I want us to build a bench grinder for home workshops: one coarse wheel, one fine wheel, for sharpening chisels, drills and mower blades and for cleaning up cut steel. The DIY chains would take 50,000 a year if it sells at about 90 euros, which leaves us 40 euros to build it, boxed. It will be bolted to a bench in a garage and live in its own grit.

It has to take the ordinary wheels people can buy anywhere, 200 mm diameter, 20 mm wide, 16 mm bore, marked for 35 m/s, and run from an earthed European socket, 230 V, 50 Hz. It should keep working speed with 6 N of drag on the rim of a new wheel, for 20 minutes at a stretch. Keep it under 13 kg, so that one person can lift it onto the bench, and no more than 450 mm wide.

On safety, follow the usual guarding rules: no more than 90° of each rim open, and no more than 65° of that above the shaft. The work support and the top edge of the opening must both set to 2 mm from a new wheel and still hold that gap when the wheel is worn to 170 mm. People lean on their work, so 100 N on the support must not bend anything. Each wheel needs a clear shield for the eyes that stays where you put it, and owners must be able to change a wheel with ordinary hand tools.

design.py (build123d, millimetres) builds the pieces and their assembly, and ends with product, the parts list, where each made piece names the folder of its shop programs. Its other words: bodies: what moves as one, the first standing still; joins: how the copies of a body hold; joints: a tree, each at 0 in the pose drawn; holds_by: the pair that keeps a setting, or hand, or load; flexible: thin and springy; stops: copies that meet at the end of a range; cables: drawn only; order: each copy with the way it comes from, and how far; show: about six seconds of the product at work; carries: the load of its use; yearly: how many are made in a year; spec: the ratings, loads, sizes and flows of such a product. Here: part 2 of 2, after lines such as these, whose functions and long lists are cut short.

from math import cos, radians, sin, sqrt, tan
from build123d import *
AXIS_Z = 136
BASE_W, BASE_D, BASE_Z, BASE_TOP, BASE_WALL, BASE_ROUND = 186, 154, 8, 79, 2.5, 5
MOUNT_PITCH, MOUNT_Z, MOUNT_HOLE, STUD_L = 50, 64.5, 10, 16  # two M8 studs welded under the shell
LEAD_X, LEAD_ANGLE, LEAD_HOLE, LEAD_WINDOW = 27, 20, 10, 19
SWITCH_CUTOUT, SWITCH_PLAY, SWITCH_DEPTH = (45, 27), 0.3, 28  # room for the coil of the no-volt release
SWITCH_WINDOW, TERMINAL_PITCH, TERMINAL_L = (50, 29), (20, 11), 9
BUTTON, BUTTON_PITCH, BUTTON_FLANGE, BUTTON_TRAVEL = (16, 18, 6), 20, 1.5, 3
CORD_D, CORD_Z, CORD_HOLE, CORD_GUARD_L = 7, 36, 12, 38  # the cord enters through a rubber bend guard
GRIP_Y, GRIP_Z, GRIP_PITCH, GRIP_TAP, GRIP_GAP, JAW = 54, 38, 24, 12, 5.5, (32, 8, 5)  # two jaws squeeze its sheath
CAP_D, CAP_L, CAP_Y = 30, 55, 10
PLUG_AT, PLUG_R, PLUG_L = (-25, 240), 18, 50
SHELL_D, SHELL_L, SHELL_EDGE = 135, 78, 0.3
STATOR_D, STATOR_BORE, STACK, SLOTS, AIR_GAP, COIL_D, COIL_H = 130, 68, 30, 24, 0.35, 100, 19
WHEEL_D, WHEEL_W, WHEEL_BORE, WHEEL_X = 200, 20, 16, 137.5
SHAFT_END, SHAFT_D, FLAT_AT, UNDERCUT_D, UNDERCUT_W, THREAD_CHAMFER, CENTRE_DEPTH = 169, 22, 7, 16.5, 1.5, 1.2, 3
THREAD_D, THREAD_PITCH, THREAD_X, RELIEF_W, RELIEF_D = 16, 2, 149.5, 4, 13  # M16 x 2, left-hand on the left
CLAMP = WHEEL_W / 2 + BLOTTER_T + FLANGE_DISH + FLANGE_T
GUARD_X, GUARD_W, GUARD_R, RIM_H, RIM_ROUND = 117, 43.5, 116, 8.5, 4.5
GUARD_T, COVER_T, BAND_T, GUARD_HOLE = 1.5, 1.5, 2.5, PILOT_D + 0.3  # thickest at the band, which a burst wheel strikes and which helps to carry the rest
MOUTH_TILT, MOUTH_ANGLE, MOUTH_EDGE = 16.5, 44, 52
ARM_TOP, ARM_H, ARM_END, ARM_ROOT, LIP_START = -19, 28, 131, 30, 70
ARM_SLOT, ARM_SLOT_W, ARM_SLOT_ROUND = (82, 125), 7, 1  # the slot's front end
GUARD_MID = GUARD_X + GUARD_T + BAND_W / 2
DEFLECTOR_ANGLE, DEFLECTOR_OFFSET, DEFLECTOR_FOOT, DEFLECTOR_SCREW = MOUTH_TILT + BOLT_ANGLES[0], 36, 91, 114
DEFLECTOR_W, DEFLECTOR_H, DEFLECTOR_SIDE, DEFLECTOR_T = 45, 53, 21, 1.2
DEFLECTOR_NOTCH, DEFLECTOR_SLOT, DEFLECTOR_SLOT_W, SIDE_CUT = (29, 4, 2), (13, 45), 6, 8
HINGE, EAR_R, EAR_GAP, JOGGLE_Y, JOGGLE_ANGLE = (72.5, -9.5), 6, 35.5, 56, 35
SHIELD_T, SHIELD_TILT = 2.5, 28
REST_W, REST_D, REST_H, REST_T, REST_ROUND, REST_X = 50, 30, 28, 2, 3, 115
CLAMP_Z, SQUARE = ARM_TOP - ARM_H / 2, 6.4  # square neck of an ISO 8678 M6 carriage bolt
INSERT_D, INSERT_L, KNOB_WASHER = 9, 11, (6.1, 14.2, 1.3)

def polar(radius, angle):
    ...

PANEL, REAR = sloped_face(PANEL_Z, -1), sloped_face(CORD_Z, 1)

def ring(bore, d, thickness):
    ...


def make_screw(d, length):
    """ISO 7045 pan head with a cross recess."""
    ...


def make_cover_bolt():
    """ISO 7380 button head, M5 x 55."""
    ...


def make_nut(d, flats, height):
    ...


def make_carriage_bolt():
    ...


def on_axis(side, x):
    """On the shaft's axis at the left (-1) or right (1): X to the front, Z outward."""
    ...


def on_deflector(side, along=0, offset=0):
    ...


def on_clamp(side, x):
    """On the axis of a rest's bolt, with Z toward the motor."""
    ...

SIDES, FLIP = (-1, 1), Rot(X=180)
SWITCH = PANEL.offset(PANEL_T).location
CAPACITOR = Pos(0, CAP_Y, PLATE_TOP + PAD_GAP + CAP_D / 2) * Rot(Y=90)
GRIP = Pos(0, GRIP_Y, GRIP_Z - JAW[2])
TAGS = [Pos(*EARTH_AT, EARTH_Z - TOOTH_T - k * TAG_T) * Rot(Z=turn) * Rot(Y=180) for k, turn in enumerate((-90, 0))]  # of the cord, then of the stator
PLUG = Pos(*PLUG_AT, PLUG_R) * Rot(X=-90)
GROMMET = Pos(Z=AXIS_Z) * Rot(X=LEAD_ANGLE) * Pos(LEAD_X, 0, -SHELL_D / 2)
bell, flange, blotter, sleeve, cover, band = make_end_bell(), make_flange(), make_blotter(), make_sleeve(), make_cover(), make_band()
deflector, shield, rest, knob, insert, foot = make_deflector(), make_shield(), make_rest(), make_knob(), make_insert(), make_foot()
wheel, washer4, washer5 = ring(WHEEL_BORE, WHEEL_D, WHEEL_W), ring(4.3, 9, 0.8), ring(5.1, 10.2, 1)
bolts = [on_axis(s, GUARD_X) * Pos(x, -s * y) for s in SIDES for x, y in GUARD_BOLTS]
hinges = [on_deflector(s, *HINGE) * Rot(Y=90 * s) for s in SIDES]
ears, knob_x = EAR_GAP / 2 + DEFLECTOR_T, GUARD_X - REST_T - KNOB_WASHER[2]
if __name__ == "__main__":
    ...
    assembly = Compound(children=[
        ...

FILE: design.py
        on_axis(1, WHEEL_X - WHEEL_W / 2) * wheel,  # Fine wheel-1
        on_axis(-1, WHEEL_X + CLAMP) * make_nut(THREAD_D, 24, 14.8),  # Left wheel nut-1
        on_axis(1, WHEEL_X + CLAMP) * make_nut(THREAD_D, 24, 14.8),  # Right wheel nut-1

        *[on_axis(-1, -s * GUARD_MID) * Rot(Z=DEFLECTOR_ANGLE) * band for s in SIDES],  # Guard band
        *[on_axis(s, GUARD_X + GUARD_W) * Rot(Z=-s * MOUTH_TILT) * FLIP * cover for s in SIDES],  # Cover
        *[at * Pos(Z=GUARD_W) * make_cover_bolt() for at in bolts],  # Cover bolt
        *[at * FLIP * ring(5.1, 9.2, 1.2) for at in bolts],  # Cover washer
        *[at * FLIP * Pos(Z=1.2) * make_nut(5, 8, 4.7) for at in bolts],  # Cover nut
        *[on_deflector(s) * deflector for s in SIDES],  # Spark deflector
        *[on_deflector(s, DEFLECTOR_SCREW - DEFLECTOR_FOOT, DEFLECTOR_T) * washer5 for s in SIDES],  # Deflector washer
        *[on_deflector(s, DEFLECTOR_SCREW - DEFLECTOR_FOOT, DEFLECTOR_T + 1) * make_screw(5, 10) for s in SIDES],  # Deflector screw
        *[on_deflector(s, *HINGE) * Rot(X=DEFLECTOR_ANGLE - 90 - SHIELD_TILT) * shield for s in SIDES],  # Eye shield
        *[at * Pos(Z=ears) * make_screw(4, 45) for at in hinges],  # Hinge bolt
        *[at * FLIP * Pos(Z=ears) * ring(4.3, 9, 0.5) for at in hinges],  # Hinge washer
        *[at * FLIP * Pos(Z=ears + 0.5) * make_nut(4, 7, 3.2) for at in hinges],  # Hinge nut
        *[Pos(s * GUARD_X, -REST_X, AXIS_Z + ARM_TOP) * Rot(Z=turn) * rest for s, turn in zip(SIDES, (0, 180))],  # Tool rest
        *[on_clamp(s, GUARD_X + GUARD_T) * FLIP * make_carriage_bolt() for s in SIDES],  # Rest bolt
        *[on_clamp(s, GUARD_X - REST_T) * ring(*KNOB_WASHER) for s in SIDES],  # Knob washer
        *[on_clamp(s, knob_x) * insert for s in SIDES],  # Knob insert
        *[on_clamp(s, knob_x) * knob for s in SIDES],  # Knob
    ])

ORANGE, BLACK, ZINC = "#f4551e paint", "black paint", "zinc steel"
S355 = "structural steel S355"
LOCK_WASHER = "serrated conical lock washer NF E 25-511"  # its teeth also cut through the paint, for the earth
SWITCH_UNIT = "two-pole push-button switch with no-volt release, 230 V 50 Hz 16 A, for a 45 x 27 cut-out, with dust boot"
BUTTONS = {"start button": -1, "stop button": 1}  # left and right on the switch
STATOR_UNIT = "wound stator of a two-pole capacitor induction motor 230 V 350 W input, totally enclosed, S2 30 min, class F, with earth lead and self-holding thermal cut-out"
TORQUE = 0.7  # N m at 2840 rpm: 210 W at the shaft from the 350 W that it draws
PLUG_UNIT = "Schuko mains plug with earth contact (2P+E), 250 V 16 A, moulded on a 3-core cord"


def made(folder, material, finish, **more):
    return {"folder": folder, "material": material, "finish": finish, **more}


def thread(male, d, pitch, start, end):
    return [{"male": male, "d": d, "pitch": pitch, "from": [0, 0, start], "to": [0, 0, end]}]


def copies(name, count, first=1):
    return [f"{name}-{first + k}" for k in range(count)]


def point(place, *local):
    return list((place * Pos(*local)).position) if local else list(place.position)


def way(place, *local):
    return list(Vector(point(place, *local)) - place.position)


def put(names, direction, travel=60):
    return {"put": names if isinstance(names, list) else [names], "from": list(direction), "travel": travel}


def lead(finish, *route, d=2.2):
    return {"d": d, "finish": finish, "through": [["frame", list(at), list(heading)] for at, heading in route]}


def terminal(x, y):
    """A tab of the switch: mains at the left (-1), motor at the right (1); live above (1), neutral below (-1)."""
    return point(SWITCH, x * TERMINAL_PITCH[0] / 2, y * TERMINAL_PITCH[1] / 2, -SWITCH_DEPTH - TERMINAL_L), way(SWITCH, 0, 0, 1)


def capacitor_tab(y):
    return point(CAPACITOR, 0, 6 * y, CAP_L / 2 + 8), (-1, 0, 0)


def tag_end(k):
    return point(TAGS[k], 0, -13, 1.8), way(TAGS[k], 0, 1, 0)


def through_grommet(angle, start=(SHELL_D - COIL_D) / 2):
    """A lead on its way out of the motor, from the winding unless it starts lower."""
    x, y = polar(1.8, angle)
    return [(point(GROMMET, x, y, z), way(GROMMET, 0, 0, -1)) for z in (start, -8)]


HANDS, WHEELS = {"left": (1, -1), "right": (2, 1)}, {1: "Coarse wheel-1", 2: "Fine wheel-1"}
DOWNWARD, UPWARD, FORWARD, BACKWARD = (0, 0, -1), (0, 0, 1), (0, -1, 0), (0, 1, 0)
FACING, BEHIND, INWARD = way(SWITCH, 0, 0, 1), way(REAR.location, 0, 0, 1), way(REAR.location, 0, 0, -1)
CORD_END = point(GRIP, 0, -JAW[1], 0), FORWARD
ALONG, SQUARE_ON = way(on_deflector(1), 0, 1, 0), way(on_deflector(1), 0, 0, 1)
# Inward, rest and deflector end at the new wheel; as it wears, their slots let them go on to 29 and 19
REST_RANGE = (sqrt((WHEEL_D / 2) ** 2 - (ARM_TOP + REST_T) ** 2) - REST_X + REST_D / 2, ARM_SLOT[1] - SQUARE / 2 - REST_X - 0.3)
DEFLECTOR_RANGE = (sqrt((WHEEL_D / 2) ** 2 - DEFLECTOR_OFFSET ** 2) - DEFLECTOR_FOOT - DEFLECTOR_NOTCH[1], DEFLECTOR_SCREW - DEFLECTOR_FOOT - DEFLECTOR_SLOT[0] - 5 / 2)
SHIELD_RANGE = (-8.7, 266.2)


def side_bodies(hand, n, side):
    return {f"{hand} rest": [f"Tool rest-{n}", f"Rest bolt-{n}", f"Knob washer-{n}"], f"{hand} knob": [f"Knob-{n}", f"Knob insert-{n}"],
            f"{hand} deflector": [f"Spark deflector-{n}", f"Hinge bolt-{n}", f"Hinge washer-{n}", f"Hinge nut-{n}"], f"{hand} shield": [f"Eye shield-{n}"],
            f"{hand} deflector screw": [f"Deflector screw-{n}"]}


def side_joints(hand, n, side):
    screw = point(on_deflector(side, DEFLECTOR_SCREW - DEFLECTOR_FOOT))
    return [
        {"name": f"{hand} rest", "type": "slide", "on": "frame", "moves": f"{hand} rest", "at": point(on_clamp(side, GUARD_X)), "axis": [0, -1, 0],
         "range": REST_RANGE, "after": {f"{hand} knob": 180}, "holds_by": [f"Tool rest-{n}", f"{hand.title()} guard-1"]},
        {"name": f"{hand} knob", "type": "screw", "on": f"{hand} rest", "moves": f"{hand} knob", "at": point(on_clamp(side, GUARD_X)), "axis": [-side, 0, 0],
         "pitch": 1, "range": [0, 2880], "comes_out": True},
        {"name": f"{hand} deflector screw", "type": "screw", "on": "frame", "moves": f"{hand} deflector screw", "at": screw, "axis": SQUARE_ON,
         "pitch": 0.8, "range": [0, 3240], "comes_out": True},
        {"name": f"{hand} deflector", "type": "slide", "on": "frame", "moves": f"{hand} deflector", "at": screw, "axis": ALONG,
         "range": DEFLECTOR_RANGE, "after": {f"{hand} deflector screw": 180}, "holds_by": [f"Spark deflector-{n}", f"Guard band-{n}"]},
        {"name": f"{hand} shield", "type": "hinge", "on": f"{hand} deflector", "moves": f"{hand} shield", "at": point(on_deflector(side, *HINGE)), "axis": [-1, 0, 0],
         "range": SHIELD_RANGE, "holds_by": [f"Eye shield-{n}", f"Spark deflector-{n}"]}]


def side_stops(hand, n, side):
    wheel, rest, deflector = WHEELS[n], f"Tool rest-{n}", f"Spark deflector-{n}"
    return [{"joint": f"{hand} {joint}", "at": at, "between": pair} for joint, at, pair in (
        ("rest", REST_RANGE[0], [rest, wheel]), ("rest", REST_RANGE[1], [f"Rest bolt-{n}", f"{hand.title()} guard-1"]),
        ("deflector", DEFLECTOR_RANGE[0], [deflector, wheel]), ("deflector", DEFLECTOR_RANGE[1], [deflector, f"Deflector screw-{n}"]),
        ("shield", SHIELD_RANGE[0], [f"Eye shield-{n}", deflector]), ("shield", SHIELD_RANGE[1], [f"Eye shield-{n}", f"{hand.title()} guard-1"]))]


def side_joins(hand, n, side):
    return [[f"Guard band-{n}", f"{hand.title()} guard-1", "weld"],  # MIG stitches inside: at the tab, between the cover bolts, and from 5 below the lip downward, clear of the rest bolt
            *[[blotter, WHEELS[n], "glue"] for blotter in copies("Blotter", 2, 2 * n - 1)],
            [f"Bearing inner ring-{n}", "Shaft-1", "press"], [f"Knob-{n}", f"Knob insert-{n}", "overmould"]]


def side_order(hand, n, side):
    out, back, name = (side, 0, 0), (-side, 0, 0), hand.title()
    stack = [f"Sleeve-{n}", f"Flange-{2 * n - 1}", f"@{hand} wheel", f"Flange-{2 * n}", f"{name} wheel nut-1"]

    def three(piece):
        return copies(piece, 3, 3 * n - 2)

    return [
        {"group": f"{hand} guard", "steps": [{"put": [f"Guard band-{n}"]}, put(f"{name} guard-1", back, 20)]},  # welded in a jig, then powder coated as one
        put(f"@{hand} guard", out, 80), put(three("Guard washer"), out, 80), put(three("Guard screw"), out, 80),
        {"group": f"{hand} wheel", "steps": [{"put": [WHEELS[n]]}, put(f"Blotter-{2 * n - 1}", back, 10), put(f"Blotter-{2 * n}", out, 10)]},
        *[put(piece, out, 80) for piece in stack],
        put(f"Cover-{n}", out, 40), put(three("Cover bolt"), out, 70), put(three("Cover washer"), back, 20), put(three("Cover nut"), back, 20),
        put(f"Tool rest-{n}", FORWARD), put(f"Rest bolt-{n}", out, 30), put(f"Knob washer-{n}", back, 20),
        {"group": f"{hand} knob", "steps": [{"put": [f"Knob insert-{n}"]}, put(f"Knob-{n}", back, 20)]},  # the knob is moulded round its insert, not pushed on
        put(f"@{hand} knob", back, 25),
        put(f"Spark deflector-{n}", SQUARE_ON), put(f"Deflector washer-{n}", SQUARE_ON, 20), put(f"Deflector screw-{n}", SQUARE_ON, 20),
        put(f"Eye shield-{n}", SQUARE_ON), put(f"Hinge bolt-{n}", out), put(f"Hinge washer-{n}", back, 15), put(f"Hinge nut-{n}", back, 15)]


def both_sides(listed):
    return [item for hand, (n, side) in HANDS.items() for item in listed(hand, n, side)]


product = {
    "name": "Bench grinder",
    "yearly": 50000,
    "pieces": {
        "Base": made("base", "aluminium A380", ORANGE),
        "Bottom plate": made("bottom_plate", "galvanised steel DX51D", ZINC),
        "Foot": made("foot", "rubber NR", "black rubber"),
        "Switch plate": made("switch_plate", "ABS V0", "black plastic"),
        "Capacitor strap": made("strap", "galvanised steel DX51D", ZINC, flexible=True),
        "Motor shell": made("shell", S355, ORANGE),
        "End bell": made("end_bell", "aluminium A380", ORANGE),

        # A list of threads has no hand: the left end of the shaft and its nut are left-handed
        "Shaft": made("shaft", "steel C45", "steel", threads=[t for s in SIDES for t in thread(True, THREAD_D, THREAD_PITCH, s * THREAD_X, s * SHAFT_END)]),
        "Sleeve": made("sleeve", "sintered steel", "blackened steel"),
        "Flange": made("flange", S355, "blackened steel"),
        "Blotter": made("blotter", "card", "card"),
        "Left guard": made("left_guard", S355, BLACK),
        "Right guard": made("right_guard", S355, BLACK),
        "Guard band": made("band", S355, BLACK),
        "Cover": made("cover", "steel DC01", BLACK),
        "Spark deflector": made("deflector", S355, ZINC),
        "Eye shield": made("shield", "PC", "clear"),
        "Tool rest": made("rest", S355, ZINC),
        "Knob": made("knob", "PA6", "black plastic"),
        "Coarse wheel": {"bought": "vitrified grinding wheel 200 x 20 x 16, grit 36, 35 m/s", "material": "ceramic", "finish": "#8b9097 matt stone", "grams": 1300},
        "Fine wheel": {"bought": "vitrified grinding wheel 200 x 20 x 16, grit 60, 35 m/s", "material": "ceramic", "finish": "#8b9097 matt stone", "grams": 1300},
        "Stator core": {"bought": STATOR_UNIT, "material": "steel", "finish": "blackened steel", "grams": 1810},
        "Stator winding": {"bought": STATOR_UNIT, "material": "aluminium", "finish": "copper", "grams": 280},
        "Rotor": {"bought": "die-cast cage rotor core 67.3 x 30 for that induction motor, 350 W, 2840 rpm, turned true to its bore and balanced", "material": "steel", "finish": "steel", "grams": 670},
        "Bearing inner ring": {"bought": "BEARING 6203 2RS", "material": "steel", "finish": "steel"},
        "Bearing outer ring": {"bought": "BEARING 6203 2RS", "material": "steel", "finish": "steel"},
        "Wave washer": {"bought": "wave washer for a 40 mm bearing seat, 3.5 high when free", "material": "spring steel", "finish": "blackened steel", "flexible": True},
        "Shim": {"bought": "shim ring DIN 988 28 x 40 x 1.5", "material": "steel", "finish": "steel"},
        "Label": {"bought": "self-adhesive rating label", "material": "PET", "finish": "black plastic"},
        "Grommet": {"bought": "rubber grommet for a 10 mm hole", "material": "rubber", "finish": "black rubber"},
        "Switch body": {"bought": SWITCH_UNIT, "material": "PA6", "finish": "black plastic", "grams": 40},
        "Start button": {"bought": SWITCH_UNIT, "material": "PC", "finish": "#2f9e44 plastic", "grams": 2},
        "Stop button": {"bought": SWITCH_UNIT, "material": "PC", "finish": "#d8283c plastic", "grams": 2},
        "Switch boot": {"bought": SWITCH_UNIT, "material": "silicone", "finish": "clear", "grams": 2},
        "Capacitor": {"bought": "motor run capacitor 8 uF 450 V", "material": "PP", "finish": "white plastic", "grams": 45},
        "Capacitor pad": {"bought": "self-adhesive foam tape 16 x 4, flame-retardant", "material": "foam", "finish": "black rubber"},
        "Cord guard": {"bought": "rubber cord grommet with bend guard, for a 7 mm cord and a 12 mm hole", "material": "rubber", "finish": "black rubber"},
        "Cord clamp": {"bought": "jaw of a two-screw cord clamp for a 7 mm cord", "material": "PA6", "finish": "white plastic"},
        "Plug": {"bought": PLUG_UNIT, "material": "PVC", "finish": "black plastic", "grams": 45},
        "Plug earth contact": {"bought": PLUG_UNIT, "material": "brass", "finish": "brass"},
        "Earth tag": {"bought": "tinned crimp ring terminal M4", "material": "brass", "finish": "tin"},
        "Earth lock washer": {"bought": "toothed lock washer DIN 6798 M4", "material": "spring steel", "finish": ZINC},
        "Mount stud": {"bought": "weld stud ISO 13918 PS M8 x 16", "material": "steel", "finish": "steel", "threads": thread(True, 8, 1.25, -2, -STUD_L)},
        "Foot bush": {"bought": "round spacer 4.3 x 6 x 4", "material": "steel", "finish": ZINC},
        "Knob insert": {"bought": "knurled blind brass insert M6 x 11", "material": "brass", "finish": "brass", "threads": thread(False, 6, 1, 0, INSERT_L - 1.5)},
        "Rest bolt": {"bought": "carriage bolt ISO 8678 M6 x 12", "material": "steel", "finish": ZINC, "threads": thread(True, 6, 1, -3, -12)},
        "Tie bolt": {"bought": "pan head through-bolt M5 x 100", "material": "steel", "finish": ZINC, "threads": thread(True, 5, 0.8, -75, -100)},
        **{name: {"bought": f"{LOCK_WASHER} {size}", "material": "spring steel", "finish": ZINC}
           for name, size in {"Knob washer": "M6", "Tie washer": "Z5", "Guard washer": "Z5", "Deflector washer": "Z5"}.items()},
        "Cover washer": {"bought": "spring lock washer DIN 127 M5", "material": "spring steel", "finish": "blackened steel"},
        "Hinge washer": {"bought": "DIN137 M4", "finish": "blackened steel"},
        "Left wheel nut": {"bought": "hexagon nut M16 x 2, left-hand", "material": "steel", "finish": ZINC, "threads": thread(False, THREAD_D, THREAD_PITCH, 0, 14.8)},
        **{name: {"bought": standard, "finish": ZINC} for name, standard in {
            "Foot screw": "ISO7045 M4x20", "Panel screw": "ISO7045 M5x10", "Hinge bolt": "ISO7045 M4x45",  # these three have a locking patch on the thread
            "Right wheel nut": "ISO4032 M16", "Foot washer": "ISO7089 M4", "Strap screw": "ISO7045 M4x8", "Strap nut": "ISO10511 M4",
            "Clamp screw": "ISO7045 M4x20", "Earth screw": "ISO7045 M4x8", "Mount washer": "ISO7089 M8", "Mount nut": "ISO7040 M8", "Guard screw": "ISO7045 M5x12",
            "Cover bolt": "ISO7380 M5x55", "Cover nut": "ISO4032 M5", "Deflector screw": "ISO7045 M5x10", "Hinge nut": "ISO4032 M4"}.items()},
    },
    "bodies": {
        "frame": ["Base-1"],
        "spindle": ["Shaft-1", "Rotor-1", "Coarse wheel-1", "Fine wheel-1", "Left wheel nut-1", "Right wheel nut-1",
                    *copies("Bearing inner ring", 2), *copies("Sleeve", 2), *copies("Flange", 4), *copies("Blotter", 4)],
        **{name: [f"{name.capitalize()}-1"] for name in BUTTONS},
        **side_bodies("left", *HANDS["left"]), **side_bodies("right", *HANDS["right"]),
    },
    "joins": [
        ["Stator core-1", "Motor shell-1", "press"], ["Rotor-1", "Shaft-1", "press"], ["Label-1", "Motor shell-1", "glue"],
        ["Grommet-1", "Motor shell-1", "snap"], ["Cord guard-1", "Base-1", "snap"], ["Switch body-1", "Switch plate-1", "snap"], ["Capacitor strap-1", "Capacitor-1", "clamp"],
        ["Capacitor pad-1", "Bottom plate-1", "glue"], *[[stud, "Motor shell-1", "weld"] for stud in copies("Mount stud", 2)],  # stud welded before the shell is bored
        *both_sides(side_joins),
    ],
    "joints": [
        {"name": "spindle", "type": "hinge", "on": "frame", "moves": "spindle", "at": [0, 0, AXIS_Z], "axis": [1, 0, 0]},
        *[{"name": name, "type": "slide", "on": "frame", "moves": name, "at": point(SWITCH, x * BUTTON_PITCH / 2, 0, 0), "axis": way(SWITCH, 0, 0, -1),
           "range": [0, BUTTON_TRAVEL], "holds_by": [f"{name.capitalize()}-1", "Switch body-1"]} for name, x in BUTTONS.items()],
        *both_sides(side_joints),
    ],
    "stops": [*[{"joint": name, "at": at, "between": [f"{name.capitalize()}-1", "Switch body-1"]} for name in BUTTONS for at in (0, BUTTON_TRAVEL)],
              *both_sides(side_stops)],
    "cables": [  # each core ends in an insulated push-on receptacle or a ring tag
        lead("black rubber", (point(PLUG, 0, 0, -PLUG_L), FORWARD), (point(REAR.location, 0, 0, CORD_GUARD_L), INWARD), (point(REAR.location, 0, 0, -BASE_WALL), INWARD),
             (point(GRIP), FORWARD), CORD_END, d=CORD_D),  # cord, 3 x 0.75 mm2; 1.8 m long but drawn short
        lead("brown plastic", CORD_END, ((-16, CAP_Y, 50), FORWARD), terminal(-1, 1)),  # live
        lead("blue plastic", CORD_END, ((-12, CAP_Y, 49), FORWARD), terminal(-1, -1)),  # neutral
        lead("green plastic", CORD_END, ((-16, 34, 28), (-1, 0, -0.3)), ((-30, 44, 22), BACKWARD), ((0, 54, 17), (1, 0, 0)), ((36, 40, 17), (1, -0.6, 0)), tag_end(0)),  # earth, in a slack loop, so that it is the last to go
        lead("green plastic", (point(GROMMET, STACK / 2 - LEAD_X, 0, 11), (1, 0, 0)), *through_grommet(180, 5), ((48, 24, 36), DOWNWARD), ((60, 12, 17), (1, 0, 0)), tag_end(1)),  # the stator's own earth
        lead("red plastic", *through_grommet(270), ((14, 0, 50), (0, -1, 0)), terminal(1, 1)),  # main winding
        lead("blue plastic", *through_grommet(90), ((11, 4, 49), (0, -1, 0)), terminal(1, -1)),  # common end of both windings
        # Both capacitor leads lie in slack loops, so that they are plugged on with the bottom plate off the base
        lead("yellow plastic", *through_grommet(0), ((22, 38, 48), (-1, 0, -0.6)), ((10, 36, 34), DOWNWARD), ((22, 33, 22), (1, 0, 0)), ((48, 24, 24), (0, -1, 0.3)), capacitor_tab(1)),  # auxiliary winding
        lead("red plastic", (terminal(1, 1)[0], BACKWARD), ((20, -18, 42), (1, 0, 0)), ((34, -34, 31), (0.5, 0, -1)), ((48, -24, 20), BACKWARD), ((48, -6, 26), BACKWARD), capacitor_tab(-1)),  # switched live to the capacitor, on a piggyback receptacle
    ],
    "order": [
        {"put": ["Base-1"]},
        {"group": "motor", "steps": [
            {"put": ["Motor shell-1"]}, put(copies("Mount stud", 2), DOWNWARD, 20), put("Grommet-1", way(GROMMET, 0, 0, -1), 15),
            put(["Stator core-1", "Stator winding-1"], (-1, 0, 0), 90),  # the press tool takes the shell by its studs and the stator by its bolt holes
            {"group": "rotor", "steps": [
                {"put": ["Shaft-1"]}, put("Rotor-1", (1, 0, 0), 200),  # warmed, and pressed up to its shoulder
                *[put([f"Bearing inner ring-{n}", f"Bearing outer ring-{n}"], (side, 0, 0), 90) for n, side in HANDS.values()]]},
            {"group": "right bell", "steps": [{"put": ["End bell-2"]}, put("Shim-1", (-1, 0, 0), 80)]},  # shim and wave washer are laid in their seats with grease
            {"group": "left bell", "steps": [{"put": ["End bell-1"]}, put("Wave washer-1", (1, 0, 0), 80)]},
            put("@rotor", (1, 0, 0), 220), put("@right bell", (1, 0, 0), 140), put("@left bell", (-1, 0, 0), 140),
            *[put(copies(name, 2, 2 * n - 1), (side, 0, 0), 130) for n, side in HANDS.values() for name in ("Tie washer", "Tie bolt")],
            put("Label-1", (0, -1, 1), 20)]},
        put("@motor", UPWARD), put(copies("Mount washer", 2), DOWNWARD, 70), put(copies("Mount nut", 2), DOWNWARD, 80),
        put("Switch plate-1", FACING, 20), put(copies("Panel screw", 2), FACING, 20), put(["Switch body-1", "Start button-1", "Stop button-1", "Switch boot-1"], FACING, 45),
        put("Cord guard-1", BEHIND, 20), put(["Plug-1", "Plug earth contact-1"], BACKWARD, 20),
        put("Cord clamp-1", DOWNWARD, 40), put("Cord clamp-2", DOWNWARD, 40), put(copies("Clamp screw", 2), DOWNWARD, 45),
        put("Earth lock washer-1", DOWNWARD, 20), put("Earth tag-1", DOWNWARD, 20), put("Earth tag-2", DOWNWARD, 20), put("Earth screw-1", DOWNWARD, 25),
        {"group": "bottom", "steps": [
            {"put": ["Bottom plate-1"]}, put("Capacitor pad-1", UPWARD, 10), put("Capacitor-1", UPWARD, 20), put("Capacitor strap-1", UPWARD, 40),
            put(copies("Strap screw", 2), UPWARD, 40), put(copies("Strap nut", 2), DOWNWARD, 10)]},
        put("@bottom", DOWNWARD, 50), *[put(copies(name, 4), DOWNWARD, 35) for name in ("Foot", "Foot bush", "Foot washer", "Foot screw")],
        *both_sides(side_order),
    ],
    "show": [
        {"move": {"left shield": 70, "right shield": 70}, "seconds": 0.8},
        {"move": {"left knob": 180, "right knob": 180}, "seconds": 0.3},
        {"move": {"left rest": 6, "right rest": 6}, "seconds": 0.3},
        {"move": {"left rest": 0, "right rest": 0}, "seconds": 0.3},
        {"move": {"left knob": 0, "right knob": 0}, "seconds": 0.3},
        {"move": {"left shield": 0, "right shield": 0}, "seconds": 0.8},
        {"move": {"start button": BUTTON_TRAVEL}, "seconds": 0.2},
        {"move": {"start button": 0}, "seconds": 0.2},
        {"move": {"spindle": 3600}, "seconds": 3, "steady": True},
    ],
    "carries": [{"on": [name], "newtons": 100} for name in copies("Tool rest", 2)],
    "spec": {"volts": 230, "watts": 350, "size": [395, None, 295], "grams": 11890,
             "loads": [{"joint": "spindle", "newton_metres": TORQUE}]},
}
